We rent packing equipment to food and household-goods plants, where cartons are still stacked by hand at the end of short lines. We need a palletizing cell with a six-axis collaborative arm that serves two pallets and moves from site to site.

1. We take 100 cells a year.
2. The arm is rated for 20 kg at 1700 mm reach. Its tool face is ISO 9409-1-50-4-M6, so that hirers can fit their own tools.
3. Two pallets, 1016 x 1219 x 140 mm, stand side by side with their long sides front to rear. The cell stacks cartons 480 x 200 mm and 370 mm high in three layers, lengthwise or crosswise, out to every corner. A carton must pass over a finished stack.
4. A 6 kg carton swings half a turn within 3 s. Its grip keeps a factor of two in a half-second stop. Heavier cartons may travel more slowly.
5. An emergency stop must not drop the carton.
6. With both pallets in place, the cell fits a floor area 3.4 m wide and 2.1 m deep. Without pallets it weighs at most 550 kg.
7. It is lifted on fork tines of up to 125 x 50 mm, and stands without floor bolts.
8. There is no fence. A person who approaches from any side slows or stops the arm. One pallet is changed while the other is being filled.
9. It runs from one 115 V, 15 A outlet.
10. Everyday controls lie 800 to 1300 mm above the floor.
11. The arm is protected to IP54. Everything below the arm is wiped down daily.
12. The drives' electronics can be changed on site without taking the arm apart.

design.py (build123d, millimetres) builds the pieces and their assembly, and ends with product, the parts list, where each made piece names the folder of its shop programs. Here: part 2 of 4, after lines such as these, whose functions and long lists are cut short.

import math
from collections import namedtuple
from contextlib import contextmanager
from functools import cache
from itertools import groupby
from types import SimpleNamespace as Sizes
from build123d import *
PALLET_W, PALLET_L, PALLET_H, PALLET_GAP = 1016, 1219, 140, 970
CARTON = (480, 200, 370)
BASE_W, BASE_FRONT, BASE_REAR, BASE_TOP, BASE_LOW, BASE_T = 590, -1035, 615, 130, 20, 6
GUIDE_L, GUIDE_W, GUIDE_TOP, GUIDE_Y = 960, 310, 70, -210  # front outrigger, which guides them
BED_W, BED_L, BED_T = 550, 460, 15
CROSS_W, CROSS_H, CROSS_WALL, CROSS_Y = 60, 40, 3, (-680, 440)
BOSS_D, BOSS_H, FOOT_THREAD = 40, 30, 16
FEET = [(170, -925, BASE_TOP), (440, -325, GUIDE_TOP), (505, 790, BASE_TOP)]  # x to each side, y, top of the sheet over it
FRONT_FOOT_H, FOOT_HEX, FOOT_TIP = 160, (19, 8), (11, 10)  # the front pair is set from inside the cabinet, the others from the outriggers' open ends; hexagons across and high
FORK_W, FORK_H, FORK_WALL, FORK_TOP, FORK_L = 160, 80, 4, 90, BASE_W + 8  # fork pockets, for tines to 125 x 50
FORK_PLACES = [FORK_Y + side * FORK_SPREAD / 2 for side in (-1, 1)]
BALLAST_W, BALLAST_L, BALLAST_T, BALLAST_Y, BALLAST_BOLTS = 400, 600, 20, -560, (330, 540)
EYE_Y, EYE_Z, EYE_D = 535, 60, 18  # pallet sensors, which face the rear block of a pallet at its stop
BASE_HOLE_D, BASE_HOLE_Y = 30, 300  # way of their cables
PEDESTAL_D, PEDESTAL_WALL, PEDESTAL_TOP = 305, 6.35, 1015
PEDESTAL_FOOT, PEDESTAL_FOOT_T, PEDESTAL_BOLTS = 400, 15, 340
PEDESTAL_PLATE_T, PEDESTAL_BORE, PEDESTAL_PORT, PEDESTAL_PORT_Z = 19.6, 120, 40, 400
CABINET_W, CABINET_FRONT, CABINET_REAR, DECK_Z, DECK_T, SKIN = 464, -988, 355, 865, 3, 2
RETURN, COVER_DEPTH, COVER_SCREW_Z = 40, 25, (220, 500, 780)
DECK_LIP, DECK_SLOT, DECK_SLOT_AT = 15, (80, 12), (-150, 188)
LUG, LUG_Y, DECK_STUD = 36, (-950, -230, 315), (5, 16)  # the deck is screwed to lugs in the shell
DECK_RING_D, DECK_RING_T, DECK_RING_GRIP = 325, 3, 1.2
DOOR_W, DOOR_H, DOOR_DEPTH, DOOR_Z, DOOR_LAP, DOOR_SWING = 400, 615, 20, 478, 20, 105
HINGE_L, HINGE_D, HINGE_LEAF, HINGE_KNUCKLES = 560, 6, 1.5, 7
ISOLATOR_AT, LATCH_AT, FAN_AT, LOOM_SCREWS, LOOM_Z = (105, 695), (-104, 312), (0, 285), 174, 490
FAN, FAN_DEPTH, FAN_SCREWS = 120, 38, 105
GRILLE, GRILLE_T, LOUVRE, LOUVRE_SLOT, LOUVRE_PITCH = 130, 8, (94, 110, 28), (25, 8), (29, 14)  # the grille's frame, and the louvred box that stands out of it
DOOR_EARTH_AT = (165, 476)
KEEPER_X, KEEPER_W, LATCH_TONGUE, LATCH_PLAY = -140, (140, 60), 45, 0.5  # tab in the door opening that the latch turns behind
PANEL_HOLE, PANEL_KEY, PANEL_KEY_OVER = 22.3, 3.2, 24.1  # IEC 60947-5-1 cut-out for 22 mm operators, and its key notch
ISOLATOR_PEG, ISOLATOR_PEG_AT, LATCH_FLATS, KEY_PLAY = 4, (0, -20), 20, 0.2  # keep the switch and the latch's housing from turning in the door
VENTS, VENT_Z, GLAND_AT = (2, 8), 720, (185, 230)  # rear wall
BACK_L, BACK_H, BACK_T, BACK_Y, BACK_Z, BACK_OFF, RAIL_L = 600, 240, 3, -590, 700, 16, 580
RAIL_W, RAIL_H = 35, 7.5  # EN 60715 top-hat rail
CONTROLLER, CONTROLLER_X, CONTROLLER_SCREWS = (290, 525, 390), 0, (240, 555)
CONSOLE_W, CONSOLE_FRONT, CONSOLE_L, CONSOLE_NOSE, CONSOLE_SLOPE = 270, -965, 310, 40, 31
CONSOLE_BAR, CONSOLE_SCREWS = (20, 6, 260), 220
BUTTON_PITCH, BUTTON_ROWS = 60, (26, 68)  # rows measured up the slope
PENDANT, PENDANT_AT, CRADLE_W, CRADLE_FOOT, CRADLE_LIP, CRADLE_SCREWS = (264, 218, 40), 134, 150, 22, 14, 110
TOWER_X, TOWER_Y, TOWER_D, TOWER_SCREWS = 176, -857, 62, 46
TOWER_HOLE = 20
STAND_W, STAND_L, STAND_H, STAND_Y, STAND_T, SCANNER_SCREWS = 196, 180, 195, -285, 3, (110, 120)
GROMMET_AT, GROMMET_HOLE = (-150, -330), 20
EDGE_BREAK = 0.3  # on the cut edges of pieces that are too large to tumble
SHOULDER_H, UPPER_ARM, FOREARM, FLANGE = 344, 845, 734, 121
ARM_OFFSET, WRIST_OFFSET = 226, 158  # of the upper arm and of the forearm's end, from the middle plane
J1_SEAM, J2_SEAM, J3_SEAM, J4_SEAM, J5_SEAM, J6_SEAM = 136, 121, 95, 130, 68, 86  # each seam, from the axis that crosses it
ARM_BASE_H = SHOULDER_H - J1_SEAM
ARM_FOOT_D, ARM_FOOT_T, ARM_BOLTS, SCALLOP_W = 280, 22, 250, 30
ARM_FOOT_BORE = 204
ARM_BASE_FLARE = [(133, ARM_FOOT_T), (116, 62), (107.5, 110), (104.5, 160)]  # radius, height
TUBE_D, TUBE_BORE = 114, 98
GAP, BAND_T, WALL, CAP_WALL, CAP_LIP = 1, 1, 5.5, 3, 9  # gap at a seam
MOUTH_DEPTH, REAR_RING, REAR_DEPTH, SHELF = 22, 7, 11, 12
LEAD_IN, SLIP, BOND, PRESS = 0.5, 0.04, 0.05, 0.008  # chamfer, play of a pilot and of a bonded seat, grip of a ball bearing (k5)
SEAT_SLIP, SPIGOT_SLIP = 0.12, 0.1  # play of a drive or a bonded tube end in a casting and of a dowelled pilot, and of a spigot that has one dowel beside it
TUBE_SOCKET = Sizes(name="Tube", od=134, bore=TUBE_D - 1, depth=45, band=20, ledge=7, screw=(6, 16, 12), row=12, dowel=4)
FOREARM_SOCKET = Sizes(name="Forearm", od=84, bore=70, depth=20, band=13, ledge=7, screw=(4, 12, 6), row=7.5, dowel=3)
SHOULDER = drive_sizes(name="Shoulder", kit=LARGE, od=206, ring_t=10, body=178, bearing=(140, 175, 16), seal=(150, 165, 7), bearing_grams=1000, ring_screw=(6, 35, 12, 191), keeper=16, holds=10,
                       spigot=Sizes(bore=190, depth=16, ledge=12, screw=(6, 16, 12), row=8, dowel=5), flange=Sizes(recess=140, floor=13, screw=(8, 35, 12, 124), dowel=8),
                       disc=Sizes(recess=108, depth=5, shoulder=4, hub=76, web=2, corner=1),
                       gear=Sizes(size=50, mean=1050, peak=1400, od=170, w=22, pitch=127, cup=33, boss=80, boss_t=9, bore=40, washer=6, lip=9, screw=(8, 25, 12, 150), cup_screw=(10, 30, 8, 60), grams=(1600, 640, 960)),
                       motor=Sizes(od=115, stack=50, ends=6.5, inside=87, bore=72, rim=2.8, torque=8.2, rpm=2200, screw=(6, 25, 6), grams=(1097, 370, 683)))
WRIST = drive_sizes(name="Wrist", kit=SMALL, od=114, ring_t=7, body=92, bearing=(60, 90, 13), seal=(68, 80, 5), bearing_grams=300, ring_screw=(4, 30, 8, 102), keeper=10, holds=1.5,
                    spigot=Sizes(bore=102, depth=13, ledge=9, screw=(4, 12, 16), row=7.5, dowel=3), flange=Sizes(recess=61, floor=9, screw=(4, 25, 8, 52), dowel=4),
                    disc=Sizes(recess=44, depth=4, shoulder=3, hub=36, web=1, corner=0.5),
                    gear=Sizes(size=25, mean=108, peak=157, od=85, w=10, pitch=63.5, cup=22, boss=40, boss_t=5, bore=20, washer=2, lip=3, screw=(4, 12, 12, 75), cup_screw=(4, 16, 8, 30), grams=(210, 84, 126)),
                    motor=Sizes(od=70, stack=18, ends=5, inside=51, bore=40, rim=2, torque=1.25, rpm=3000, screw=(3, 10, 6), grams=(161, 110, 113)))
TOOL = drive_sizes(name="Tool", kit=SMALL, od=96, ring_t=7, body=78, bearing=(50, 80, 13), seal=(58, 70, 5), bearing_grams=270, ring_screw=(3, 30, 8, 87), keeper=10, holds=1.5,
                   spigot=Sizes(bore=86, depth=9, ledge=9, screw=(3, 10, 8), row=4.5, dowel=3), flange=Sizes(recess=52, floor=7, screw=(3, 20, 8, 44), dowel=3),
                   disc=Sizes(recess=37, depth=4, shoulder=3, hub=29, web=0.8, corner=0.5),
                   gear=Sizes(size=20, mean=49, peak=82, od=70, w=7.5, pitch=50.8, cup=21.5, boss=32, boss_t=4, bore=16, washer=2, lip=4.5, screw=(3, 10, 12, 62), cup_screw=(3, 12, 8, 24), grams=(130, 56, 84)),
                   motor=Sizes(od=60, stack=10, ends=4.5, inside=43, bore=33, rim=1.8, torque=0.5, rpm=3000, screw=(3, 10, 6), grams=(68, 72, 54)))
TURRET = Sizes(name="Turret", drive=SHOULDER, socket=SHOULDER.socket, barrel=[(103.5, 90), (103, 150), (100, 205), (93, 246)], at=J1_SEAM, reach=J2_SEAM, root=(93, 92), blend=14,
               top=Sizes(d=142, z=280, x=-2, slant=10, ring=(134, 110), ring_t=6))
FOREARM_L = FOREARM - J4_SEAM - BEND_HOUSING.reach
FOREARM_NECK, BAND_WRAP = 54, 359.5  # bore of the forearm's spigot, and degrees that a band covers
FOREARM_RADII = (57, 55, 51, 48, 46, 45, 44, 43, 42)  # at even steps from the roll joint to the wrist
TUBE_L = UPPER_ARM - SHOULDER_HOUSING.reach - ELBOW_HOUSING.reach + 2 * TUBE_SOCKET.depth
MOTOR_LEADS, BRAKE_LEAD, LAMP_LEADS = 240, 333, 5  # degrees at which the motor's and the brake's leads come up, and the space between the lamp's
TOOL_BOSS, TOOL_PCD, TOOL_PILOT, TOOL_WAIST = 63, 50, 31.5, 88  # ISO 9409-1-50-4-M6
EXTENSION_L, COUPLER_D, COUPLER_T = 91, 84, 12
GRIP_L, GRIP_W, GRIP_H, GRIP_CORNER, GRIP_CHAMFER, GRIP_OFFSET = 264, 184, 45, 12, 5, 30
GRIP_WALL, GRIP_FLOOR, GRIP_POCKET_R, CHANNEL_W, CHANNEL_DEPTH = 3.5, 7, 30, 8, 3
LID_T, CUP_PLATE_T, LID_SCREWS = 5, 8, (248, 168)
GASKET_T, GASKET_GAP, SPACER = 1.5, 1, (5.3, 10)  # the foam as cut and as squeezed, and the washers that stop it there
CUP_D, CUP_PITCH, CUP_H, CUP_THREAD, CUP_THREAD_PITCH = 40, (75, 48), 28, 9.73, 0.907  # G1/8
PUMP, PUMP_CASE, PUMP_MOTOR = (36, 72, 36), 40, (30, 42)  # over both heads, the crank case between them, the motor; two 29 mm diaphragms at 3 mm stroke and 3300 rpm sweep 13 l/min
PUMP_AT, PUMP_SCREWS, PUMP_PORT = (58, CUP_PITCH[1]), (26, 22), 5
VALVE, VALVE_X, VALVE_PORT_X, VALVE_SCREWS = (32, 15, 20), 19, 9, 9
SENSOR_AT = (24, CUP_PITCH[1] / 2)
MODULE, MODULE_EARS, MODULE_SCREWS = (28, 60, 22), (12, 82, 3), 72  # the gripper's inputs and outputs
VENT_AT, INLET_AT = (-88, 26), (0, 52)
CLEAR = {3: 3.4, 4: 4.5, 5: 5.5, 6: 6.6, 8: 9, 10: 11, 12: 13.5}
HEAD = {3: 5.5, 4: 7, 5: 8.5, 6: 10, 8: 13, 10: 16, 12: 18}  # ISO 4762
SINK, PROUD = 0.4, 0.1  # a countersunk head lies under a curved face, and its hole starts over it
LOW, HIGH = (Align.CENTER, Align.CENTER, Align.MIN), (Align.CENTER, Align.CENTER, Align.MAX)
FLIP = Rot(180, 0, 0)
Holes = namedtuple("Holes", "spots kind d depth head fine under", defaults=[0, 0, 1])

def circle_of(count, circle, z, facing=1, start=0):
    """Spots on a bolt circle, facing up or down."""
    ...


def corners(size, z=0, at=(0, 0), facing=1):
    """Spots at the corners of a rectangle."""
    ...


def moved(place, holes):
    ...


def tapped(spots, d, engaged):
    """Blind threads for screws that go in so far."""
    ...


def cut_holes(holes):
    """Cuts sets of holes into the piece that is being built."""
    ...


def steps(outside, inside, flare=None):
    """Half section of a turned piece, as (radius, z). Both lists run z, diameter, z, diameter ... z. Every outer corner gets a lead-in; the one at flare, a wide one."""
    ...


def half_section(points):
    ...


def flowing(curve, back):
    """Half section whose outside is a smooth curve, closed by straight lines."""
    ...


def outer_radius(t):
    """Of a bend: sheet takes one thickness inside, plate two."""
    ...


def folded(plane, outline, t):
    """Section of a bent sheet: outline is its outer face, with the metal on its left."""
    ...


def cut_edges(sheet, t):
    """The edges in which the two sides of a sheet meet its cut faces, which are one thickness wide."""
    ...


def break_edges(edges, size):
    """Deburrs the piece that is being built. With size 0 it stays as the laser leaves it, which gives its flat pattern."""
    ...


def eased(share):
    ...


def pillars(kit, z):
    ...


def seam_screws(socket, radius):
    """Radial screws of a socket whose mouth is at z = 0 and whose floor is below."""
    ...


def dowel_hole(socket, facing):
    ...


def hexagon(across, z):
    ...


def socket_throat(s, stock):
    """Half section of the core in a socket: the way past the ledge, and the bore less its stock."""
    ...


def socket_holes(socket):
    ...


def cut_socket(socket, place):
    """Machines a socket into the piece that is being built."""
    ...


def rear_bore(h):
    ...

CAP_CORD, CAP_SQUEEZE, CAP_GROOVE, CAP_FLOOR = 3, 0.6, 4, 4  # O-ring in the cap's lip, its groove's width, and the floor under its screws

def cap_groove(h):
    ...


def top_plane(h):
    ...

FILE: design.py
def lamp_holes(h):
    return [top_plane(h).location * Pos(side * LAMP_LEADS, sum(h.top.ring) / -4) for side in (1, 0, -1)]


def cap_body(h, wall=0):
    """The outer body of a cap, or with a wall the room in it."""
    rim, rear = h.barrel[-1]
    with BuildPart() as body:
        if hasattr(h, "cap"):
            curve = Edge.make_spline([Vector(p) for p in [(rim, rear), *h.cap]])
            points = [curve @ (k / 6) + (curve % (k / 6)).rotate(Axis.Z, 90) * wall for k in range(7)]
            points = [(points[0].X, rear)] + [(p.X, p.Y) for p in points[1:]]
            revolve(flowing(points, [(0, points[-1][1]), (0, rear)]), Axis.Z)
        else:
            with BuildSketch(Plane.XY.offset(rear)):
                Circle(rim - wall)
            with BuildSketch(Pos(h.top.x / 2, 0, (rear + h.top.z) / 2 - 1.5 * wall) * Rot(0, -h.top.slant / 2, 0)):
                Circle((rim + h.top.d / 2) / 2 + 2.5 - 0.7 * wall)
            with BuildSketch(top_plane(h).offset(-(wall + h.top.ring_t) * bool(wall))):
                Circle(h.top.d / 2 - wall / 2)
            loft()
    return body.part


def make_cap(h):
    """Closes the rear of a housing: a lip with an O-ring, and three pillars that are screwed to the tail bracket."""
    j, (rim, rear), groove = h.drive, h.barrel[-1], cap_groove(h)
    d, lip = j.kit.screw, rear_bore(h) / 2 - 0.25
    inner, low, high = groove.d / 2 - 2, groove.z - CAP_GROOVE / 2, groove.z + CAP_GROOVE / 2
    with BuildPart() as legs:
        with Locations(*pillars(j.kit, j.bracket_top)):
            Cylinder(HEAD[d] / 2 + 2.2, 150, align=LOW)
    with BuildPart() as cap:
        add(cap_body(h))
        add(cap_body(h, CAP_WALL).cut(legs.part), mode=Mode.SUBTRACT)
        revolve(half_section([(inner, rear - CAP_LIP), (lip - 1, rear - CAP_LIP), (lip, rear - CAP_LIP + 1), (lip, low), (groove.d / 2, low), (groove.d / 2, high),
                              (lip, high), (lip, rear), (rim - 2, rear), (rim - 2.5, rear + 2), (inner, rear + 2)]), Axis.Z)
        if j.bracket_top < rear:
            with Locations(*pillars(j.kit, j.bracket_top)):
                Cylinder(HEAD[d] / 2 + 2.2, rear - j.bracket_top, align=LOW)
        cut_holes([Holes(pillars(j.kit, j.bracket_top + 150), "spot", HEAD[d] + 1, 150 - CAP_FLOOR), Holes(pillars(j.kit, j.bracket_top + CAP_FLOOR), "drill", CLEAR[d], CAP_FLOOR)])
        if hasattr(h, "seam"):
            with Locations((0, 0, h.cap[0][1])):
                Torus(h.cap[0][0], h.seam, mode=Mode.SUBTRACT)
        if not hasattr(h, "cap"):  # groove for the status light, and a hole for each of its leads
            with BuildSketch(top_plane(h)):
                Circle(h.top.ring[0] / 2 + 0.25)
                Circle(h.top.ring[1] / 2 - 0.25, mode=Mode.SUBTRACT)
            extrude(amount=-h.top.ring_t, mode=Mode.SUBTRACT)
            cut_holes([Holes(lamp_holes(h), "drill", 3, h.top.ring_t + CAP_WALL + 1)])
    return cap.part


LED_T = 2


def make_light_ring():
    """Diffuser of the status light."""
    (outside, inside), high = TURRET.top.ring, TURRET.top.ring_t - LED_T + 2
    with BuildPart() as ring:
        with BuildSketch():
            Circle(outside / 2)
            Circle(inside / 2, mode=Mode.SUBTRACT)
        extrude(amount=high)
        fillet(ring.edges().group_by(Axis.Z)[-1], 2)
    return ring.part


def make_band(socket):
    """Rubber strip that is laid round a socket to cover its screws."""
    r = socket.od / 2 - BAND_T
    with BuildPart() as band:
        revolve(half_section([(r, -socket.band + 0.2), (r + BAND_T, -socket.band + 0.2), (r + BAND_T, -0.2), (r, -0.2)]), Axis.Z, BAND_WRAP)
    return band.part


def arm_base_skin(stock=0):
    """The outer body of the base; stock is left under its foot and over its socket."""
    rim, foot = SHOULDER.od / 2, ARM_FOOT_D / 2
    top = [(rim - 0.1, ARM_BASE_H + stock)] * bool(stock)
    with BuildPart() as scallops:  # room for the bolts
        with BuildSketch(Plane.XY.offset(ARM_FOOT_T)):
            with PolarLocations(ARM_BOLTS / 2 + 20, 4, 45):
                SlotCenterToCenter(40, SCALLOP_W)
        extrude(amount=90, taper=-2)
        fillet(scallops.edges().group_by(Axis.Z)[0], 2)
    with BuildPart() as skin:
        revolve(flowing([*ARM_BASE_FLARE, (rim, ARM_BASE_H)], top + [(0, ARM_BASE_H + stock), (0, -stock), (foot + 0.03 * stock, -stock), (foot - 0.6, ARM_FOOT_T - 4)]), Axis.Z)
        add(scallops.part, mode=Mode.SUBTRACT)
    return skin.part


def arm_base_room(stock=0):
    """The hollow that the core forms."""
    s, wall = SHOULDER.socket, SHOULDER.od / 2 - WALL
    floor, ledge = ARM_BASE_H - s.depth, s.bore / 2 - s.ledge
    with BuildPart() as room:
        revolve(half_section([(0, -stock), (ARM_FOOT_BORE / 2, -stock), (ARM_FOOT_BORE / 2, 2 * ARM_FOOT_T), (wall + 3, 110), (wall, floor - SHELF - 16), (ledge, floor - SHELF), (ledge, floor + stock),
                              (s.bore / 2 - stock - 3, floor + stock), (s.bore / 2 - stock, floor + stock + 3), (s.bore / 2 - stock, ARM_BASE_H + stock), (0, ARM_BASE_H + stock)]), Axis.Z)
    return room.part


def arm_bolts(z):
    return circle_of(4, ARM_BOLTS, z, 1, 45)


def arm_dowels(z, facing):
    return circle_of(2, ARM_BOLTS, z, facing)


def arm_base_holes():
    return [Holes([s * FLIP for s in arm_bolts(0)], "drill", CLEAR[12], ARM_FOOT_T), Holes(arm_dowels(0, -1), "ream", 8, 9), Holes(arm_bolts(ARM_FOOT_T + 2), "spot", 26, 4)]


def make_arm_base():
    with BuildPart() as base:
        add(arm_base_skin())
        add(arm_base_room(), mode=Mode.SUBTRACT)
        cut_socket(SHOULDER.socket, Pos(0, 0, ARM_BASE_H))
        cut_holes(arm_base_holes())
    return base.part


def upper_arm_section():
    s = TUBE_SOCKET
    return steps([0, s.bore - SEAT_SLIP, s.depth + 1, TUBE_D, TUBE_L - s.depth - 1, s.bore - SEAT_SLIP, TUBE_L], [0, TUBE_BORE, TUBE_L])


def upper_arm_ends():
    return [Pos(0, 0, TUBE_SOCKET.depth), Pos(0, 0, TUBE_L - TUBE_SOCKET.depth) * FLIP]


def upper_arm_holes():
    s = TUBE_SOCKET
    return [Holes([end * spot for end in upper_arm_ends() for spot in seam_screws(s, s.bore / 2)], "tap through", s.screw[0], (s.bore - TUBE_BORE) / 2 + 0.5),
            *[hole for end in upper_arm_ends() for hole in moved(end, [dowel_hole(s, -1)])]]


def make_upper_arm():
    """Each end is bonded into its socket over the whole seat. The dowels set the elbow parallel to the shoulder; the screws hold it while it cures, and back the bond up."""
    with BuildPart() as tube:
        revolve(half_section(upper_arm_section()), Axis.Z)
        cut_holes(upper_arm_holes())
    return tube.part


def forearm_centre(share):
    """The forearm hangs from z = 0 and bows out along x."""
    return Vector(WRIST_OFFSET * eased(share), 0, -FOREARM_L * share)


def forearm_sections(radii, first=0.0, last=1.0):
    sections = []
    for k, radius in enumerate(radii):
        share = first + (last - first) * k / (len(radii) - 1)
        lean = 6 * share * (1 - share) * WRIST_OFFSET / FOREARM_L
        with BuildSketch(Plane.XY.offset(forearm_centre(share).Z)) as section:
            with Locations((forearm_centre(share).X, 0)):
                Ellipse(radius * math.hypot(1, lean) + 0.01, radius)
        sections.append(section.sketch)
    return sections


def forearm_tip():
    """Where the forearm enters the bend housing's socket."""
    return Pos(forearm_centre(1))


def forearm_skin():
    s = FOREARM_SOCKET
    r = (s.bore - SEAT_SLIP) / 2
    with BuildPart() as skin:
        loft(forearm_sections(FOREARM_RADII))
        revolve(forearm_tip() * half_section([(0, 0), (0, -s.depth), (r - LEAD_IN, -s.depth), (r, LEAD_IN - s.depth), (r, 0)]), Axis.Z.located(forearm_tip()))
    return skin.part


def forearm_room(stock=0):
    s, tip = WRIST.socket, FOREARM_SOCKET
    ledge, neck, first, last = s.bore / 2 - s.ledge, FOREARM_NECK / 2, (s.depth + SHELF) / FOREARM_L, 1 - 10 / FOREARM_L
    radii = [ledge + 2, *[r - WALL for r in FOREARM_RADII[1:-1]], neck + 2]
    with BuildPart() as room:
        loft(forearm_sections(radii, first, last))
        revolve(socket_throat(s, stock), Axis.Z)
        with Locations(forearm_tip() * Pos(0, 0, -tip.depth)):
            Cylinder(neck, tip.depth + 14, align=LOW)
    return room.part


def forearm_holes():
    s = FOREARM_SOCKET
    return moved(forearm_tip() * Rot(0, 0, 180), [Holes(seam_screws(s, s.bore / 2), "tap through", s.screw[0], 8.5), dowel_hole(s, -1)])


def make_forearm():
    with BuildPart() as forearm:
        add(forearm_skin())
        add(forearm_room(), mode=Mode.SUBTRACT)
        cut_socket(WRIST.socket, Pos())
        cut_holes(forearm_holes())
    return forearm.part


TOOL_FLANGE_L = FLANGE - J6_SEAM
END_CAP, END_CAP_SQUEEZE = (20, 4), 0.4  # shuts the flange's bore, and with it the arm
TOOL_PLUG = Rot(0, 0, 180) * Pos(TOOL_WAIST / 2 - 1, 0, -20) * Rot(0, 90, 0)


def tool_flange_section():
    s, face = TOOL.socket, -TOOL_FLANGE_L
    return steps([face, TOOL_BOSS, face + 5, TOOL_WAIST, -s.depth - 3, s.od, -s.depth, s.od - 2 * BAND_T, 0], [face, TOOL_PILOT, face + 6, END_CAP[0], face + 6 + END_CAP[1], s.bore - 2 * s.ledge, -s.depth, s.bore, 0])


def tool_screws(z, facing):
    return circle_of(4, TOOL_PCD, z, facing, 45)


def tool_flange_holes():
    face = -TOOL_FLANGE_L
    return [*socket_holes(TOOL.socket), Holes(tool_screws(face, -1), "tap through", 6, 10), Holes(circle_of(1, TOOL_PCD, face, -1), "ream", 6, 7),
            Holes([TOOL_PLUG * Pos(0, 0, 1.5)], "spot", 13, 1.5), Holes([TOOL_PLUG], "tap through", 8, 10, fine=1)]


def make_tool_flange():
    """ISO 9409-1-50-4-M6 face, with the tool's socket in its side."""
    with BuildPart() as flange:
        revolve(half_section(tool_flange_section()), Axis.Z)
        cut_holes(tool_flange_holes())
    return flange.part


def make_end_cap():
    d, high = END_CAP
    with BuildPart() as cap:
        Cylinder(d / 2 + END_CAP_SQUEEZE, high, align=LOW)
        chamfer(cap.edges().group_by(Axis.Z)[-1], LEAD_IN)
        with Locations((0, 0, 1.5)):
            Cylinder(d / 2 - 2, high, align=LOW, mode=Mode.SUBTRACT)
    return cap.part


# ================================================================ the gripper (z = 0 on top of each piece, but under the pump, the valve and the module)
def extension_section():
    return steps([-EXTENSION_L, TOOL_BOSS, 0, TOOL_PILOT - SPIGOT_SLIP, 4], [-EXTENSION_L, TOOL_PILOT, -EXTENSION_L + 6, 24, 4])


def coupler_screws(z, facing):
    return circle_of(4, TOOL_PCD, z, facing)


def extension_holes():
    """Its screws to the flange are driven from below, up four long counterbores."""
    return [Holes(tool_screws(-EXTENSION_L, -1), "spot", 10.5, EXTENSION_L - 10), Holes(tool_screws(0, 1), "drill", CLEAR[6], 10),
            Holes(circle_of(1, TOOL_PCD, 0), "ream", 6, 7), tapped(coupler_screws(-EXTENSION_L, -1), 6, 30 - COUPLER_T - LID_T)]


def make_extension():
    with BuildPart() as extension:
        revolve(half_section(extension_section()), Axis.Z)
        cut_holes(extension_holes())
    return extension.part


def coupler_section():
    return steps([-COUPLER_T - 4, TOOL_PILOT - SLIP, -COUPLER_T, COUPLER_D, 0, TOOL_PILOT - SLIP, 4], [-COUPLER_T - 4, 24, 4])


def coupler_holes():
    return [Holes(coupler_screws(0, 1), "drill", CLEAR[6], COUPLER_T)]


def make_coupler():
    with BuildPart() as coupler:
        revolve(half_section(coupler_section()), Axis.Z)
        cut_holes(coupler_holes())
    return coupler.part


def lid_holes():
    return [Holes(corners(LID_SCREWS), "sink", CLEAR[4], LID_T, 4), Holes([Pos(VENT_AT)], "tap through", CUP_THREAD, LID_T), Holes([Pos(INLET_AT)], "tap through", 12, LID_T, fine=1.5)]


def make_gripper_lid():
    with BuildPart() as lid:
        with BuildSketch():
            RectangleRounded(GRIP_L, GRIP_W, GRIP_CORNER)
            with Locations((GRIP_OFFSET, 0)):
                Circle(TOOL_PILOT / 2 + 0.15, mode=Mode.SUBTRACT)
                with Locations(*coupler_screws(0, 1)):
                    Circle(CLEAR[6] / 2, mode=Mode.SUBTRACT)
        extrude(amount=-LID_T)
        cut_holes(lid_holes())
    return lid.part


def cup_places(z):
    return [Pos((i - 1.5) * CUP_PITCH[0], (k - 1.5) * CUP_PITCH[1], z) for i in range(4) for k in range(4)]


def plate_screws(z, facing):
    return corners((2 * CUP_PITCH[0] + 50, 2 * CUP_PITCH[1]), z, facing=facing) + corners((CUP_PITCH[0], 2 * CUP_PITCH[1]), z, facing=facing)


ZONES = [(i, k) for i in (-1, 1) for k in (-1, 1)]


def zone_places(at, z):
    """The same spot in each zone, with x pointing outward."""
    return [Pos(i * at[0], k * at[1], z) * Rot(0, 0, 90 - 90 * i) for i, k in ZONES]


def valve_places(z):
    return zone_places((VALVE_X, 1.5 * CUP_PITCH[1]), z)


def valve_screws(z):
    return [Pos(0, side * VALVE_SCREWS / 2, z) for side in (-1, 1)]


def pump_screws(z):
    return [pump * spot for pump in zone_places(PUMP_AT, z) for spot in corners(PUMP_SCREWS, facing=-1)]


def module_screws(z):
    return [Pos(0, side * MODULE_SCREWS / 2, z) for side in (-1, 1)]


def channels():
    """Vacuum channels under the body, as pairs of ends: an H for each zone, with the pump on its bar and the valve and the sensor on its inner ends"""
    (px, py), x = CUP_PITCH, PUMP_AT[0]
    zone = [((VALVE_X + VALVE_PORT_X, 1.5 * py), (1.5 * px, 1.5 * py)), ((x, 1.5 * py), (x, py / 2)), (SENSOR_AT, (1.5 * px, py / 2))]
    return [tuple((i * x, k * y) for x, y in ends) for i, k in ZONES for ends in zone]


def gripper_body_holes():
    below, valves = Pos(0, 0, -GRIP_H) * FLIP, valve_places(0)
    return [tapped(corners(LID_SCREWS), 4, 12 - LID_T + SINK), Holes(plate_screws(-GRIP_H, -1), "tap through", 4, GRIP_FLOOR),
            Holes([p * below for p in zone_places(PUMP_AT, 0)], "drill", PUMP_PORT, GRIP_FLOOR), Holes(pump_screws(-GRIP_H), "sink", CLEAR[3], GRIP_FLOOR, 3),
            Holes([p * below for p in zone_places(SENSOR_AT, 0)], "tap through", 5, GRIP_FLOOR), Holes([v * Pos(VALVE_PORT_X, 0) * below for v in valves], "drill", 4, GRIP_FLOOR),
            Holes([s * below for s in [v * s for v in valves for s in valve_screws(0)] + module_screws(0)], "tap through", 3, GRIP_FLOOR)]


def make_gripper_body():
    with BuildPart() as body:
        with BuildSketch():
            RectangleRounded(GRIP_L, GRIP_W, GRIP_CORNER)
        extrude(amount=-GRIP_H)
        chamfer(body.edges().group_by(Axis.Z)[0], GRIP_CHAMFER)
        with BuildSketch():
            RectangleRounded(GRIP_L - 2 * GRIP_WALL, GRIP_W - 2 * GRIP_WALL, GRIP_POCKET_R)
        extrude(amount=GRIP_FLOOR - GRIP_H, mode=Mode.SUBTRACT)
        with BuildSketch(Plane.XY.offset(-GRIP_H)):
            for a, b in channels():
                SlotCenterPoint((Vector(a) + Vector(b)) / 2, b, CHANNEL_W)
        extrude(amount=CHANNEL_DEPTH, mode=Mode.SUBTRACT)
        cut_holes(gripper_body_holes())
    return body.part


def cup_plate_sketch():
    with BuildSketch() as sketch:
        RectangleRounded(GRIP_L - 2 * GRIP_CHAMFER, GRIP_W - 2 * GRIP_CHAMFER, GRIP_CORNER - GRIP_CHAMFER)
    return sketch.sketch


def make_gasket():
    """Closed-cell foam that covers the channels; the cup plate squeezes it by a third."""
    with BuildPart() as gasket:
        extrude(cup_plate_sketch(), -GASKET_T)
        cut_holes([Holes(cup_places(0), "drill", CHANNEL_W, GASKET_T), Holes(plate_screws(0, 1), "drill", SPACER[1] + 1, GASKET_T)])
    return gasket.part


def cup_plate_holes():
    return [Holes(cup_places(0), "tap through", CUP_THREAD, CUP_PLATE_T), Holes(plate_screws(0, 1), "drill", CLEAR[4], CUP_PLATE_T)]


def make_cup_plate():
    with BuildPart() as plate:
        extrude(cup_plate_sketch(), -CUP_PLATE_T)
        cut_holes(cup_plate_holes())
    return plate.part


def make_cup_fitting():
    with BuildPart() as fitting:
        extrude(hexagon(14, 0), -5)
        Cylinder(CUP_THREAD / 2, 7.5, align=LOW)
        Cylinder(4, 12, align=HIGH)
        Cylinder(2, 30, mode=Mode.SUBTRACT)
    return fitting.part


def make_cup():
    r = CUP_D / 2
    with BuildPart() as cup:
        revolve(half_section([(4, -5), (4, -12), (6, -13.5), (r - 4.5, -16.5), (8, -21.5), (r - 2, -CUP_H), (r, -CUP_H), (r, 0.8 - CUP_H), (11.5, -21.5), (r - 1.6, -17.5), (r - 1.6, -15.5), (7, -11), (7, -5)]), Axis.Z)
    return cup.part


def make_pump():
    """Twin heads on a crank case, with the motor at its side. It draws through a sealed port in its foot, and blows into the body, which the silencer vents."""
    (width, length, height), (motor_d, motor_l) = PUMP, PUMP_MOTOR
    with BuildPart() as pump:
        with Locations((0, 0, height / 2)):
            Box(width - 1, length, height - 1)
        fillet(pump.edges().filter_by(Axis.Y), 4)
        Box(width, PUMP_CASE, height, align=LOW)
        with Locations(Pos(width / 2, 0, height / 2) * Rot(0, 90, 0)):
            Cylinder(motor_d / 2, motor_l, align=LOW)
        exhaust = Pos(-width / 2, 0, height / 2) * Rot(0, -90, 0)
        cut_holes([Holes(corners(PUMP_SCREWS, facing=-1), "drill", 3, 7), Holes([FLIP, exhaust], "drill", PUMP_PORT, 8)])
    return pump.part


def make_valve():
    """Sits on its zone's port, seals it with its own gasket, and lets air in at its top."""
    with BuildPart() as valve:
        Box(*VALVE, align=LOW)
        chamfer(valve.edges().group_by(Axis.Z)[-1], 1)
        cut_holes([Holes(valve_screws(VALVE[2]), "drill", CLEAR[3], VALVE[2]), Holes([Pos(VALVE_PORT_X, 0) * FLIP, Pos(VALVE_PORT_X, 0, VALVE[2])], "drill", 4, 8)])
    return valve.part


def make_module():
    with BuildPart() as module:
        with BuildSketch():
            RectangleRounded(*MODULE[:2], 2)
        extrude(amount=MODULE[2])
        Box(*MODULE_EARS, align=LOW)
        cut_holes([Holes(module_screws(MODULE_EARS[2]), "drill", CLEAR[3], MODULE_EARS[2])])
    return module.part


@cache
def make_screw_in(thread, length, d, height, bore):
    """A round unit that screws in by its own thread, which points down: switch, silencer, gland, socket."""
    with BuildPart() as unit:
        extrude(hexagon(d, 0), 3)
        Cylinder(0.48 * d, height, align=LOW)
        fillet(unit.edges().group_by(Axis.Z)[-1], 0.12 * d)
        Cylinder(thread / 2, length, align=HIGH)
        if bore:
            Cylinder(bore / 2, 2 * (height + length), mode=Mode.SUBTRACT)
    return unit.part


# ================================================================ base and pedestal
def channel(plane, width, depth, t):
    return folded(plane, [(width / 2, -depth), (width / 2, 0), (-width / 2, 0), (-width / 2, -depth)], t)


def pan(width, length, depth, t, edge, open_rear=False):
    """A sheet with its edges bent down from z = 0, and its corners closed to half a millimetre. The bends' reliefs are open until they are welded"""
    r = outer_radius(t)
    front, rear = r - length / 2, length / 2 - r * (not open_rear)
    ends = [(-length / 2, -depth), (-length / 2, 0), (length / 2, 0)] + [(length / 2, -depth)] * (not open_rear)
    with BuildPart() as sheet:
        extrude(channel(Plane.XZ.offset(-front), width, depth, t), rear - front, dir=(0, 1, 0))
        extrude(folded(Plane.YZ, ends[::-1], t), width / 2 - r, both=True)
        with Locations(*[(0, side * (length - t) / 2, -r) for side in (-1, 1)[:2 - open_rear]]):
            Box(width, t, depth - r, align=HIGH)
        with Locations(*[(side * (width - t) / 2, (t + 0.5) / 2 * open_rear, -r) for side in (-1, 1)]):
            Box(t, length - (2 - open_rear) * (t + 0.5), depth - r, align=HIGH)
        rim, corner_ends = sheet.edges().group_by(Axis.Z)[0], sheet.edges().filter_by(Axis.Z).group_by(Axis.Z)[0]
        open_end = sheet.edges().group_by(Axis.Y)[-1] if open_rear else []
        break_edges([e for e in sheet.edges() if e in rim or e in corner_ends or e in open_end], edge)
    return sheet.part


def through(spots, d, depth):
    return Holes(spots, "drill", d, depth)


def pedestal_bolts(z):
    return corners((PEDESTAL_BOLTS, PEDESTAL_BOLTS), z) + circle_of(4, PEDESTAL_BOLTS + 20, z)


def eye_places():
    return [Pos(side * BASE_W / 2, EYE_Y, EYE_Z) * Rot(0, 90 * side, 0) for side in (-1, 1)]

def make_base_pan(edge=EDGE_BREAK):
    with BuildPart() as base:
        with Locations((0, (BASE_FRONT + BASE_REAR) / 2, BASE_TOP)):
            add(pan(BASE_W, BASE_REAR - BASE_FRONT, BASE_TOP - BASE_LOW, BASE_T, edge, open_rear=True))
        with BuildSketch(Plane.YZ):  # notches for the pallet guide and the fork pockets
            with Locations((GUIDE_Y, 0)):
                RectangleRounded(GUIDE_W + 0.6, 2 * GUIDE_TOP, outer_radius(BASE_T) - 1)
            with Locations(*[(y, 0) for y in FORK_PLACES]):
                RectangleRounded(FORK_W + 0.6, 2 * FORK_TOP, 2 * FORK_WALL - 1)
        extrude(amount=BASE_W, both=True, mode=Mode.SUBTRACT)
        cut_holes([through(pedestal_bolts(BASE_TOP), CLEAR[12], BASE_T), through(corners(BALLAST_BOLTS, BASE_TOP, (0, BALLAST_Y)), CLEAR[10], BASE_T),
                   through(eye_places(), EYE_D + 0.5, BASE_T), through([Pos(0, BASE_HOLE_Y, BASE_TOP)], BASE_HOLE_D, BASE_T),
                   through([Pos(side * FEET[0][0], *FEET[0][1:]) for side in (-1, 1)], FOOT_THREAD + 2, BASE_T)])
    return base.part


def make_outrigger(length, width, top, edge=EDGE_BREAK):
    """A channel that carries a foot at each end."""
    with BuildPart() as outrigger:
        extrude(channel(Plane.YZ, width, top - BASE_LOW, BASE_T), length / 2, both=True)
        break_edges(cut_edges(outrigger, BASE_T), edge)
    return outrigger.part


def plate(length, width, t, corner, holes=()):
    """A flat plate under z = 0."""
    with BuildPart() as flat:
        with BuildSketch():
            RectangleRounded(length, width, corner)
        extrude(amount=-t)
        cut_holes(holes)
    return flat.part


def bed_plate_holes():
    return [Holes(pedestal_bolts(0), "tap through", 12, BED_T)]


def make_bed_plate(edge=EDGE_BREAK):
    with BuildPart() as bed:
        add(plate(BED_W, BED_L, BED_T, 10, bed_plate_holes()))
        break_edges(bed.faces().sort_by(Axis.Z)[0].outer_wire().edges(), edge)  # the upper edges lie in the weld
    return bed.part


def box_tube(width, height, wall, length, edge=0):
    with BuildPart() as tube:
        with BuildSketch(Plane.YZ):
            RectangleRounded(width, height, 2 * wall)
            RectangleRounded(width - 2 * wall, height - 2 * wall, wall, mode=Mode.SUBTRACT)
        extrude(amount=length / 2, both=True)
        break_edges(tube.edges().filter_by(Axis.X, reverse=True), edge)
    return tube.part


def make_cross_tube():
    return box_tube(CROSS_W, CROSS_H, CROSS_WALL, BED_W)


def make_fork_pocket():
    """A closed tunnel through both sides of the base, so that the cell can't tip off the forks."""
    return box_tube(FORK_W, FORK_H, FORK_WALL, FORK_L, EDGE_BREAK)


def foot_boss_section():
    return steps([-BOSS_H, BOSS_D, 0], [-BOSS_H, FOOT_THREAD, 0])


def make_foot_boss():
    with BuildPart() as boss:
        revolve(half_section(foot_boss_section()), Axis.Z)
    return boss.part


def make_foot(height, tip=0):
    """The spanner takes it over its pad, or at its tip."""
    with BuildPart() as foot:
        revolve(half_section([(0, 0), (30, 0), (30, 4), (13, 12), (FOOT_THREAD / 2, 12), (FOOT_THREAD / 2, height - tip), (0, height - tip)]), Axis.Z)
        extrude(hexagon(FOOT_HEX[0], 12), FOOT_HEX[1])
        if tip:
            extrude(hexagon(FOOT_TIP[0], height), -tip)
    return foot.part


def ballast_holes():
    return [Holes(corners(CONTROLLER_SCREWS), "tap through", 8, BALLAST_T), through(corners(BALLAST_BOLTS), CLEAR[10], BALLAST_T)]


def make_ballast():
    return plate(BALLAST_W, BALLAST_L, BALLAST_T, 10, ballast_holes())


def make_pedestal_foot():
    return plate(PEDESTAL_FOOT, PEDESTAL_FOOT, PEDESTAL_FOOT_T, 20, [through(pedestal_bolts(0), CLEAR[12], PEDESTAL_FOOT_T), through([Pos()], PEDESTAL_D - 50, PEDESTAL_FOOT_T)])


PEDESTAL_LOW = BASE_TOP + PEDESTAL_FOOT_T
PEDESTAL_L = PEDESTAL_TOP - PEDESTAL_PLATE_T - PEDESTAL_LOW


def pedestal_port(z, out=0):
    return Pos(0, -PEDESTAL_D / 2 - out, z) * Rot(90, 0, 0)


def pedestal_tube_holes():
    return [Holes([pedestal_port(PEDESTAL_PORT_Z - PEDESTAL_LOW, PROUD)], "drill", PEDESTAL_PORT, PEDESTAL_WALL + 3)]


def make_pedestal_tube():
    with BuildPart() as tube:
        with BuildSketch():
            Circle(PEDESTAL_D / 2)
            Circle(PEDESTAL_D / 2 - PEDESTAL_WALL, mode=Mode.SUBTRACT)
        extrude(amount=PEDESTAL_L)
        cut_holes(pedestal_tube_holes())
    return tube.part


def pedestal_plate_holes():
    return [Holes(arm_bolts(0), "tap through", 12, PEDESTAL_PLATE_T), Holes(arm_dowels(0, 1), "ream", 8, 8)]


def make_pedestal_plate(edge=EDGE_BREAK):
    with BuildPart() as top:
        with BuildSketch():
            Circle(PEDESTAL_D / 2)
            Circle(PEDESTAL_BORE / 2, mode=Mode.SUBTRACT)
        extrude(amount=-PEDESTAL_PLATE_T)
        break_edges(top.faces().sort_by(Axis.Z)[-1].outer_wire().edges(), edge)
        cut_holes(pedestal_plate_holes())
    return top.part


# ================================================================ cabinet
CABINET_L, CABINET_Y, WALL_TOP = CABINET_REAR - CABINET_FRONT, (CABINET_FRONT + CABINET_REAR) / 2, DECK_Z - DECK_T
COVER_Z, COVER_H = (BASE_TOP + DECK_Z + 4) / 2, DECK_Z - BASE_TOP - 4
STANDOFF_D, STUD_HOLE = 8.7, 4  # holes for clinch standoffs M6 and studs M4
FRONT_WALL = Pos(0, CABINET_FRONT, 0) * Rot(90, 0, 0)  # x across, y up, z toward the operator
REAR_WALL = Pos(0, CABINET_REAR, 0) * Rot(90, 180, 0)
LEFT_WALL = Plane((-CABINET_W / 2, 0, 0), (0, 1, 0), (1, 0, 0)).location  # x to the rear, y up, z into the cabinet
RIGHT_WALL = Plane((CABINET_W / 2, 0, 0), (0, 1, 0), (1, 0, 0)).location
DOOR = FRONT_WALL * Pos(0, 0, DOOR_DEPTH)
HINGE_AT = (DOOR_W / 2 + HINGE_LEAF + HINGE_D / 2 - 0.5, CABINET_FRONT - HINGE_D / 2 - 0.2)
EARTH_AT, COVER_EARTH_AT = (BACK_Y + BACK_L / 2 + 30, BACK_Z - 100), (CABINET_FRONT + 160, BACK_Z - 60)
COVER = RIGHT_WALL * Pos(0, 0, COVER_DEPTH)
EARTH_STUDS = Sizes(wall=LEFT_WALL * Pos(EARTH_AT), door=DOOR * Pos(DOOR_EARTH_AT) * FLIP, cover=COVER * Pos(COVER_EARTH_AT) * FLIP)  # z into the cabinet


def cover_screws(z):
    return [Pos(CABINET_Y + side * (CABINET_L / 2 - RETURN / 2 - 2), height, z) for side in (-1, 1) for height in COVER_SCREW_Z]


def back_screws(z):
    return corners((BACK_L - 30, BACK_H - 30), z, (BACK_Y, BACK_Z))


def make_cabinet_shell(edge=EDGE_BREAK):
    """Front, left and rear wall from one sheet, with a return at each side of the service opening."""
    x = CABINET_W / 2
    outline = [(x, CABINET_REAR - RETURN), (x, CABINET_REAR), (-x, CABINET_REAR), (-x, CABINET_FRONT), (x, CABINET_FRONT), (x, CABINET_FRONT + RETURN)]
    with BuildPart() as shell:
        extrude(folded(Plane.XY.offset(BASE_TOP), outline, SKIN), WALL_TOP - BASE_TOP, dir=(0, 0, 1))
        with BuildSketch(FRONT_WALL):
            with Locations((0, DOOR_Z)):
                RectangleRounded(DOOR_W - 2 * DOOR_LAP, DOOR_H - 2 * DOOR_LAP, 8)
            jamb, y, (root, tip) = DOOR_LAP - DOOR_W / 2, LATCH_AT[1], KEEPER_W  # the latch's keeper
            Polygon((jamb, y - root / 2), (KEEPER_X, y - tip / 2), (KEEPER_X, y + tip / 2), (jamb, y + root / 2), align=None, mode=Mode.SUBTRACT)
        extrude(amount=-SKIN, mode=Mode.SUBTRACT)
        with BuildSketch(REAR_WALL):  # air outlet and cord entry
            with Locations((0, VENT_Z)):
                with GridLocations(110, 14, *VENTS):
                    SlotOverall(90, 4)
            with Locations(GLAND_AT):
                Circle(10.25)
        extrude(amount=-SKIN, mode=Mode.SUBTRACT)
        break_edges(cut_edges(shell, SKIN), edge)  # the holes for clinch parts stay sharp
        cut_holes(moved(RIGHT_WALL, [through(cover_screws(0), STANDOFF_D, SKIN)]))
        cut_holes(moved(LEFT_WALL, [through(back_screws(SKIN), STANDOFF_D, SKIN), through([Pos(*EARTH_AT, SKIN)], STUD_HOLE, SKIN)]))
    return shell.part


def make_sill():
    """Strip above and below the service opening."""
    with BuildPart() as sill:
        Box(CABINET_L - 2 * RETURN, RETURN, SKIN, align=HIGH)
    return sill.part


def tower_screws(z, facing):
    return circle_of(3, TOWER_SCREWS, z, facing, 90)


def console_screws(z, facing):
    return corners((CONSOLE_W - 2 * SKIN - CONSOLE_BAR[0], CONSOLE_SCREWS), z, (0, CONSOLE_FRONT + CONSOLE_L / 2), facing)


def deck_studs(z):
    return [Pos(side * (CABINET_W / 2 - SKIN - LUG / 2), y, z) * Rot(0, 0, 90 + 90 * side) for side in (-1, 1) for y in LUG_Y]


def make_lug():
    """An angle that is welded inside the shell, for one of the deck's studs."""
    with BuildPart() as lug:
        extrude(folded(Plane.XZ, [(LUG / 2, 0), (-LUG / 2, 0), (-LUG / 2, -LUG)], DECK_T), LUG / 2, both=True)
        cut_holes([through([Pos()], DECK_STUD[0] + 2, DECK_T)])
    return lug.part


def make_deck(edge=EDGE_BREAK):
    """Its lip hangs over the front wall. It lifts off over the pedestal."""
    front = CABINET_FRONT - outer_radius(DECK_T)
    with BuildPart() as deck:
        extrude(folded(Plane.YZ, [(CABINET_REAR, 0), (front, 0), (front, -DECK_LIP)], DECK_T), CABINET_W / 2, both=True)
        with BuildSketch():
            Circle(PEDESTAL_D / 2 + 1.5)
            with Locations((0, CONSOLE_FRONT + CONSOLE_L / 2 - 8)):  # under the console
                RectangleRounded(CONSOLE_W - 52, CONSOLE_L - 40, 10)
            with Locations(DECK_SLOT_AT):
                SlotOverall(*DECK_SLOT, rotation=90)
        extrude(amount=-DECK_T, mode=Mode.SUBTRACT)
        break_edges(cut_edges(deck, DECK_T), edge)
        towers = [Pos(side * TOWER_X, TOWER_Y) for side in (-1, 1)]
        cut_holes([through(towers, TOWER_HOLE, DECK_T), through([t * s for t in towers for s in tower_screws(0, 1)], CLEAR[4], DECK_T),
                   through(console_screws(0, 1), CLEAR[5], DECK_T), through([Pos(GROMMET_AT)], GROMMET_HOLE, DECK_T), through(deck_studs(0), DECK_STUD[0], DECK_T)])
    return deck.part


def make_deck_ring():
    """Rubber collar that closes the deck; it is cut small, and stretched over the pedestal."""
    with BuildPart() as ring:
        with BuildSketch():
            Circle(DECK_RING_D / 2)
            Circle(PEDESTAL_D / 2 - DECK_RING_GRIP, mode=Mode.SUBTRACT)
        extrude(amount=DECK_RING_T)
    return ring.part


def make_side_cover(edge=EDGE_BREAK):
    with BuildPart() as cover:
        with Locations((CABINET_Y, COVER_Z)):
            add(pan(CABINET_L, COVER_H, COVER_DEPTH, SKIN, edge))
        cut_holes([through(cover_screws(0), CLEAR[6], SKIN), through([Pos(COVER_EARTH_AT)], STUD_HOLE, SKIN)])
    return cover.part


def loom_screws(z):
    return [Pos(side * LOOM_SCREWS / 2, LOOM_Z, z) for side in (-1, 1)]


def make_door(edge=EDGE_BREAK):
    with BuildPart() as door:
        with Locations((0, DOOR_Z)):
            add(pan(DOOR_W, DOOR_H, DOOR_DEPTH, SKIN, edge))
        with BuildSketch():  # the latch's double D, and the isolator's hole with its key notch
            with Locations(LATCH_AT):
                Circle(PANEL_HOLE / 2)
                Rectangle(LATCH_FLATS + KEY_PLAY, 2 * PANEL_HOLE, mode=Mode.INTERSECT)
            with Locations(ISOLATOR_AT):
                Circle(PANEL_HOLE / 2)
                Rectangle(PANEL_KEY, PANEL_KEY_OVER - PANEL_HOLE / 2, align=(Align.CENTER, Align.MIN))
        extrude(amount=-SKIN, mode=Mode.SUBTRACT)
        cut_holes([through([Pos(ISOLATOR_AT) * Pos(ISOLATOR_PEG_AT)], ISOLATOR_PEG + KEY_PLAY, SKIN), through([Pos(FAN_AT)], FAN - 6, SKIN),
                   through(corners((FAN_SCREWS, FAN_SCREWS), 0, FAN_AT), CLEAR[4], SKIN), through(loom_screws(0), CLEAR[8], SKIN), through([Pos(DOOR_EARTH_AT)], STUD_HOLE, SKIN)])
    return door.part


LOOM_GAP, LOOM = 16, Sizes(earth=(40, 4), mains_in=(20, 7), mains_out=(0, 7), fan_plus=(-20, 2), fan_minus=(-26, 2))  # each cable's place and diameter


def make_cable_clamp():
    """Rubber block that grips the door's cables behind the loom bar."""
    with BuildPart() as clamp:
        with BuildSketch(Plane.XZ):
            with Locations((7, 0)):
                Rectangle(80, LOOM_GAP, align=(Align.CENTER, Align.MAX))
            for x, d in vars(LOOM).values():
                with Locations((x, -7)):
                    Circle(d / 2, mode=Mode.SUBTRACT)
        extrude(amount=12, both=True)
    return clamp.part


def make_loom_bar():
    """Hat-shaped bar inside the door, which presses the cable clamp."""
    end, step = LOOM_SCREWS / 2 + 14, LOOM_SCREWS / 2 - 18
    with BuildPart() as bar:
        extrude(folded(Plane.XZ, [(end, 0), (step, 0), (step, -LOOM_GAP), (-step, -LOOM_GAP), (-step, 0), (-end, 0)], SKIN), 12, both=True)
        cut_holes([through([Pos(0, -LOOM_Z) * s for s in loom_screws(0)], CLEAR[8], SKIN)])
    return bar.part


def make_back_plate():
    """Carries the switchgear."""
    return plate(BACK_L, BACK_H, BACK_T, 6, [through(corners((BACK_L - 30, BACK_H - 30)), CLEAR[6], BACK_T), through(rail_screws(0), CLEAR[5], BACK_T)])


def rail_screws(z):
    return [Pos(side * (RAIL_L / 2 - 10), 0, z) for side in (-1, 1)]


CONSOLE_RISE = CONSOLE_NOSE + CONSOLE_L * math.tan(math.radians(CONSOLE_SLOPE))
SLOPE = Pos(0, 0, CONSOLE_NOSE) * Rot(CONSOLE_SLOPE, 0, 0)  # the console's face: y up the slope
PENDANT_PORT = Pos(-100, CONSOLE_L, 110) * Rot(-90, 0, 0)


def button_places():
    return [SLOPE * Pos((k - 1.5) * BUTTON_PITCH, row) for row in BUTTON_ROWS for k in range(4)]


def cradle_screws(z):
    return [Pos(side * CRADLE_SCREWS / 2, 8 - CRADLE_FOOT, z) for side in (-1, 1)]


def make_console(edge=EDGE_BREAK):
    with BuildPart() as console:
        extrude(folded(Plane.YZ, [(CONSOLE_L, 0), (CONSOLE_L, CONSOLE_RISE), (0, CONSOLE_NOSE), (0, 0)], SKIN), CONSOLE_W / 2, both=True)
        break_edges(cut_edges(console, SKIN), edge)
        cut_holes([through(button_places(), PANEL_HOLE, SKIN), through([SLOPE * Pos(0, PENDANT_AT) * s for s in cradle_screws(0)], CLEAR[4], SKIN), through([PENDANT_PORT], GROMMET_HOLE, SKIN)])
    return console.part


def make_console_cheek():
    inset, slope = SKIN, math.radians(CONSOLE_SLOPE)
    front, rear = CONSOLE_NOSE - inset / math.cos(slope) + inset * math.tan(slope), CONSOLE_RISE - inset / math.cos(slope) - inset * math.tan(slope)
    with BuildPart() as cheek:
        with BuildSketch() as sketch:
            Polygon((inset, 0), (CONSOLE_L - inset, 0), (CONSOLE_L - inset, rear), (inset, front), align=None)
            fillet(sketch.vertices().sort_by(Axis.Y)[2:], SKIN)
        extrude(amount=SKIN / 2, both=True)
    return cheek.part


def console_bar_holes():
    return [Holes([Pos(0, side * CONSOLE_SCREWS / 2, CONSOLE_BAR[1]) for side in (-1, 1)], "tap through", 5, CONSOLE_BAR[1])]


def make_console_bar():
    """Tapped foot inside each cheek."""
    with BuildPart() as bar:
        Box(CONSOLE_BAR[0], CONSOLE_BAR[2], CONSOLE_BAR[1], align=LOW)
        cut_holes(console_bar_holes())
    return bar.part


def make_cradle():
    """The pendant's lower edge stands behind this lip."""
    high = PENDANT[2] + 0.5
    with BuildPart() as cradle:
        extrude(folded(Plane.YZ, [(-CRADLE_FOOT, 0), (0, 0), (0, high), (CRADLE_LIP, high)], SKIN), CRADLE_W / 2, both=True)
        cut_holes([through(cradle_screws(SKIN), CLEAR[4], SKIN)])
    return cradle.part


def make_scanner_leg():
    """Half of the scanner's stand: a channel so deep won't clear the brake's ram."""
    with BuildPart() as leg:
        extrude(folded(Plane.XZ, [(STAND_W / 2, -STAND_H), (STAND_W / 2, 0), (0, 0)], STAND_T), STAND_L / 2, both=True)
        cut_holes([through(corners(SCANNER_SCREWS)[2:], CLEAR[5], STAND_T)])
    return leg.part


# ================================================================ the cell's bought units
def make_pallet():
    """A moulded 40 x 48 inch pallet: open deck, nine blocks and a picture-frame foot."""
    deck, foot, block = 36, 18, (140, 150)
    with BuildPart() as pallet:
        with BuildSketch(Plane.XY.offset(foot)):
            with GridLocations((PALLET_W - block[0]) / 2, (PALLET_L - block[1]) / 2, 3, 3):
                RectangleRounded(*block, 30)
                RectangleRounded(block[0] - 16, block[1] - 16, 22, mode=Mode.SUBTRACT)
        extrude(amount=PALLET_H - deck - foot)
        with BuildSketch():
            RectangleRounded(PALLET_W, PALLET_L, 30)
            with GridLocations((PALLET_W - block[0]) / 2, (PALLET_L - block[1]) / 2, 2, 2):
                Rectangle((PALLET_W - 3 * block[0]) / 2 - 2, (PALLET_L - 3 * block[1]) / 2 - 2, mode=Mode.SUBTRACT)
        extrude(amount=foot)
        with BuildSketch(Plane.XY.offset(PALLET_H)):
            RectangleRounded(PALLET_W, PALLET_L, 30)
            with GridLocations(44.5, 49, 22, 24):
                Rectangle(32, 36, mode=Mode.SUBTRACT)
        extrude(amount=-deck)
        with GridLocations(19 * 44.5, 19 * 49, 2, 2):  # round anti-slip plugs
            with Locations((0, 0, PALLET_H)):
                Cylinder(26, deck, align=HIGH)
                Cylinder(13, deck, align=HIGH, mode=Mode.SUBTRACT)
    return pallet.part


def make_carton():
    with BuildPart() as carton:
        Box(*CARTON, align=LOW)
        fillet(carton.edges(), 3)
    return carton.part


def make_hinge_leaf(on_door):
    """One leaf of the piano hinge, along z; the fixed one holds the pin."""
    pitch, r = HINGE_L / (2 * HINGE_KNUCKLES), HINGE_D / 2
    with BuildPart() as leaf:
        with Locations((DOOR_W / 2 - HINGE_AT[0], -r - 0.5) if on_door else (r + 0.5, CABINET_FRONT - HINGE_AT[1])):
            Box(*((HINGE_LEAF, 12) if on_door else (18, HINGE_LEAF)), HINGE_L, align=(Align.MIN, Align.MAX, Align.CENTER))
        with Locations(*[(0, 0, (2 * k + on_door + 0.5) * pitch - HINGE_L / 2) for k in range(HINGE_KNUCKLES)]):
            Cylinder(r, pitch - 0.2)
            with Locations((DOOR_W / 2 - HINGE_AT[0], 0) if on_door else (0, CABINET_FRONT - HINGE_AT[1])):
                Box(*((HINGE_LEAF, r + 1) if on_door else (r + 1, HINGE_LEAF)), pitch - 0.2, align=(Align.MIN, Align.MAX, Align.CENTER))
        Cylinder(1.55 if on_door else 1.5, HINGE_L, mode=Mode.SUBTRACT if on_door else Mode.ADD)
    return leaf.part


LATCH_DEPTH = DOOR_DEPTH + SKIN + LATCH_PLAY  # from the door's face to the tongue


def sector(radius, start, end, z):
    with BuildSketch(Plane.XY.offset(z)) as sketch:
        with BuildLine():
            arc = CenterArc((0, 0), radius, start, end - start)
            Polyline(arc @ 1, (0, 0), arc @ 0)
        make_face()
    return sketch.sketch


def make_latch_housing():
    with BuildPart() as housing:
        revolve(half_section(steps([0.2 - LATCH_DEPTH, 22, 0, 38, 6], [0.2 - LATCH_DEPTH, 12.1, 0, 20.2, 6])), Axis.Z)
        extrude(sector(9, -105, 15, -LATCH_DEPTH), 4.2, mode=Mode.SUBTRACT)  # the quarter turn of the insert's dog
        with GridLocations(LATCH_FLATS + 2, 0, 2, 1):
            Box(2, PANEL_HOLE, LATCH_DEPTH, align=HIGH, mode=Mode.SUBTRACT)
    return housing.part


def make_latch_insert():
    with BuildPart() as insert:
        Cylinder(6, LATCH_DEPTH, align=HIGH)
        Cylinder(10, 5, align=LOW)
        with Locations((0, 0, 5)):  # slot for a screwdriver
            Box(20, 2, 3, align=HIGH, mode=Mode.SUBTRACT)
        extrude(sector(8.8, -15, 15, -LATCH_DEPTH), 4)
        with Locations((0, 0, -LATCH_DEPTH)):
            Box(8, 8, 4, align=HIGH)
        cut_holes([Holes([Pos(0, 0, -LATCH_DEPTH - 4) * FLIP], "drill", 5, 12)])
    return insert.part


def make_latch_tongue():
    """Its edges are ramps, which draw the door shut."""
    with BuildPart() as tongue:
        with BuildSketch():
            SlotCenterPoint((4.5 - LATCH_TONGUE / 2, 0), (0, 0), 18)
        extrude(amount=-4)
        chamfer(tongue.edges().group_by(Axis.Z)[-1], 2)
        Box(8.1, 8.1, 4, align=HIGH, mode=Mode.SUBTRACT)
    return tongue.part


@cache
def make_operator(d, height, cap_d, cap_h, keyed=False):
    """Front of a 22 mm control: bezel, cap and threaded barrel. A rotary one has a key for the panel's notch."""
    with BuildPart() as operator:
        Cylinder(d / 2, height, align=LOW)
        chamfer(operator.edges().group_by(Axis.Z)[-1], 1.5)
        if cap_h:
            with Locations((0, 0, height)):
                Cylinder(cap_d / 2, cap_h, align=LOW)
            fillet(operator.edges().group_by(Axis.Z)[-1], 0.6 * cap_h)
        Cylinder(11, 14, align=HIGH)
        if keyed:
            Box(PANEL_KEY - KEY_PLAY, PANEL_KEY_OVER - PANEL_HOLE / 2 - KEY_PLAY, SKIN - KEY_PLAY, align=(Align.CENTER, Align.MIN, Align.MAX))
    return operator.part


@cache
def make_contact_block(width, length, depth, pegged=False):
    """Rear of a 22 mm control: a threaded collar that carries the contacts."""
    with BuildPart() as block:
        Cylinder(15, 10, align=HIGH)
        with Locations((0, 0, -10)):
            Box(width, length, depth, align=HIGH)
        if pegged:
            with Locations((*ISOLATOR_PEG_AT, -10)):
                Cylinder(ISOLATOR_PEG / 2, 10 + SKIN - KEY_PLAY, align=LOW)
        Cylinder(11, 14, align=HIGH, mode=Mode.SUBTRACT)
    return block.part


def make_isolator_handle():
    with BuildPart() as handle:
        Cylinder(29, 12, align=LOW)
        with BuildSketch():
            SlotOverall(60, 14, rotation=90)
        extrude(amount=32)
        fillet(handle.edges().group_by(Axis.Z)[-1], 4)
    return handle.part


def make_grille():
    with BuildPart() as grille:
        add(Pos(0, 0, GRILLE_T) * plate(GRILLE, GRILLE, GRILLE_T, 8))
        with BuildSketch():
            RectangleRounded(*LOUVRE[:2], 6)
        extrude(amount=LOUVRE[2])
        fillet(grille.edges().group_by(Axis.Z)[-1], 3)
        with BuildSketch():
            with GridLocations(*LOUVRE_PITCH, 3, 7):
                Rectangle(*LOUVRE_SLOT)
        extrude(amount=LOUVRE[2], mode=Mode.SUBTRACT)
        Box(LOUVRE[0] - 6, LOUVRE[1] - 6, LOUVRE[2] - 4, align=LOW, mode=Mode.SUBTRACT)  # room of the filter mat
        spots = corners((FAN_SCREWS, FAN_SCREWS), GRILLE_T)
        cut_holes([through(spots, CLEAR[4], GRILLE_T), Holes(spots, "spot", 8.5, 2)])
    return grille.part


def make_fan():
    with BuildPart() as fan:
        add(plate(FAN, FAN, FAN_DEPTH, 6, [through(corners((FAN_SCREWS, FAN_SCREWS)), 4, 12), through([Pos()], FAN - 6, FAN_DEPTH)]))
        Cylinder(24, FAN_DEPTH, align=HIGH)
        with Locations((0, 0, 2 - FAN_DEPTH)):
            with PolarLocations(41, 4, 45):
                Box(38, 5, 4)
        with PolarLocations(38, 7):
            with Locations(Pos(0, 0, -16) * Rot(40, 0, 0)):
                Box(34, 28, 1.5)
    return fan.part


def make_fan_guard():
    """Rings 7 apart on a cross, over the fan's inner face."""
    with BuildPart() as guard:
        with BuildSketch():
            for radius in range(FAN // 2, 20, -9):
                Circle(radius)
                Circle(radius - 2, mode=Mode.SUBTRACT)
            Circle(15)
            Rectangle(FAN - 2, 4)
            Rectangle(4, FAN - 2)
        extrude(amount=-2)
    return guard.part


def make_slot_plug():
    """Shuts the deck's spare cable entry."""
    with BuildPart() as plug:
        for z, high, more in ((0, 2, 4), (-DECK_T, DECK_T, 0), (-DECK_T - 2, 2, 2)):
            with BuildSketch(Plane.XY.offset(z)):
                SlotOverall(DECK_SLOT[0] + more, DECK_SLOT[1] + more, rotation=90)
            extrude(amount=high)
    return plug.part


@cache
def make_grommet(hole, bore, t):
    """The push-in kind, with a small lip behind the panel."""
    with BuildPart() as grommet:
        revolve(half_section(steps([-t - 2, hole + 3, -t, hole, 0, hole + 6, 3], [-t - 2, bore, 3])), Axis.Z)
    return grommet.part


def make_mains_plug():
    """Lies on the floor behind the cell."""
    with BuildPart() as plug:
        Box(30, 45, 28, align=(Align.CENTER, Align.MIN, Align.MIN))
        fillet(plug.edges().filter_by(Axis.Y), 6)
        with Locations((-6.35, 45, 10), (6.35, 45, 10)):  # NEMA 5-15 blades and earth pin
            Box(1.5, 16, 6.35, align=(Align.CENTER, Align.MIN, Align.CENTER))
        with Locations(Pos(0, 45, 21.9) * Rot(-90, 0, 0)):
            Cylinder(2.4, 20, align=LOW)
    return plug.part


@cache
def make_standoff(length):
    with BuildPart() as standoff:
        Cylinder(STANDOFF_D / 2, length, align=LOW)
        Cylinder(3, length, align=LOW, mode=Mode.SUBTRACT)
    return standoff.part


@cache
def make_stud(d, length):
    with BuildPart() as stud:
        Cylinder(d / 2, length, align=LOW)
    return stud.part


def make_rail():
    w, hat = RAIL_W / 2, 13.5
    with BuildPart() as rail:
        with BuildSketch(Plane.YZ):
            half = [(hat, 0), (hat, RAIL_H - 1), (w, RAIL_H - 1), (w, RAIL_H), (hat - 1, RAIL_H), (hat - 1, 1)]
            Polygon(*half, *[(-y, z) for y, z in half[::-1]], align=None)
        extrude(amount=RAIL_L / 2, both=True)
        cut_holes([through(rail_screws(1), 6.2, 1)])
    return rail.part


def make_rail_unit(width, height, depth):
    """A unit of switchgear: terminal shoulders, a raised face, and two spring hooks that snap over the rail."""
    with BuildPart() as unit:
        with Locations((0, 0, RAIL_H)):
            Box(width, height, 0.7 * depth, align=LOW)
            Box(width, 45, depth, align=LOW)
            with GridLocations(0, RAIL_W + 1.5, 1, 2):
                Box(width, 4.5, 12, align=LOW, mode=Mode.SUBTRACT)
        with BuildSketch(Plane.YZ):
            w = RAIL_W / 2
            for side in (-1, 1):
                hook = [(w, RAIL_H + 12), (w, RAIL_H - 1), (w - 0.6, RAIL_H - 1), (w - 0.6, RAIL_H - 1.5), (w + 0.4, RAIL_H - 3.5), (w + 1.5, RAIL_H - 3.5), (w + 1.5, RAIL_H + 12)]
                Polygon(*[(side * y, z) for y, z in hook[::side]], align=None)
        extrude(amount=width / 2, both=True)
    return unit.part


def make_controller():
    with BuildPart() as box:
        Box(*CONTROLLER, align=LOW)
        fillet(box.edges().filter_by(Axis.Z), 15)
        Box(CONTROLLER_SCREWS[0] + 20, CONTROLLER_SCREWS[1] + 24, 3, align=LOW)
        with Locations((CONTROLLER[0] / 2, 0, CONTROLLER[2] / 2)):  # air inlet
            with Locations(*[(0, 0, 20 * k) for k in range(-4, 5)]):
                Box(6, 300, 8, mode=Mode.SUBTRACT)
        cut_holes([through(corners(CONTROLLER_SCREWS, 3), CLEAR[8], 3)])
    return box.part


SCREEN, SCREEN_AT, PENDANT_STOP = (224, 146), 84, (100, 184)
SCREEN_T, SCREEN_ROOM = 2, 1.5  # the glass, and the rubber round and under it
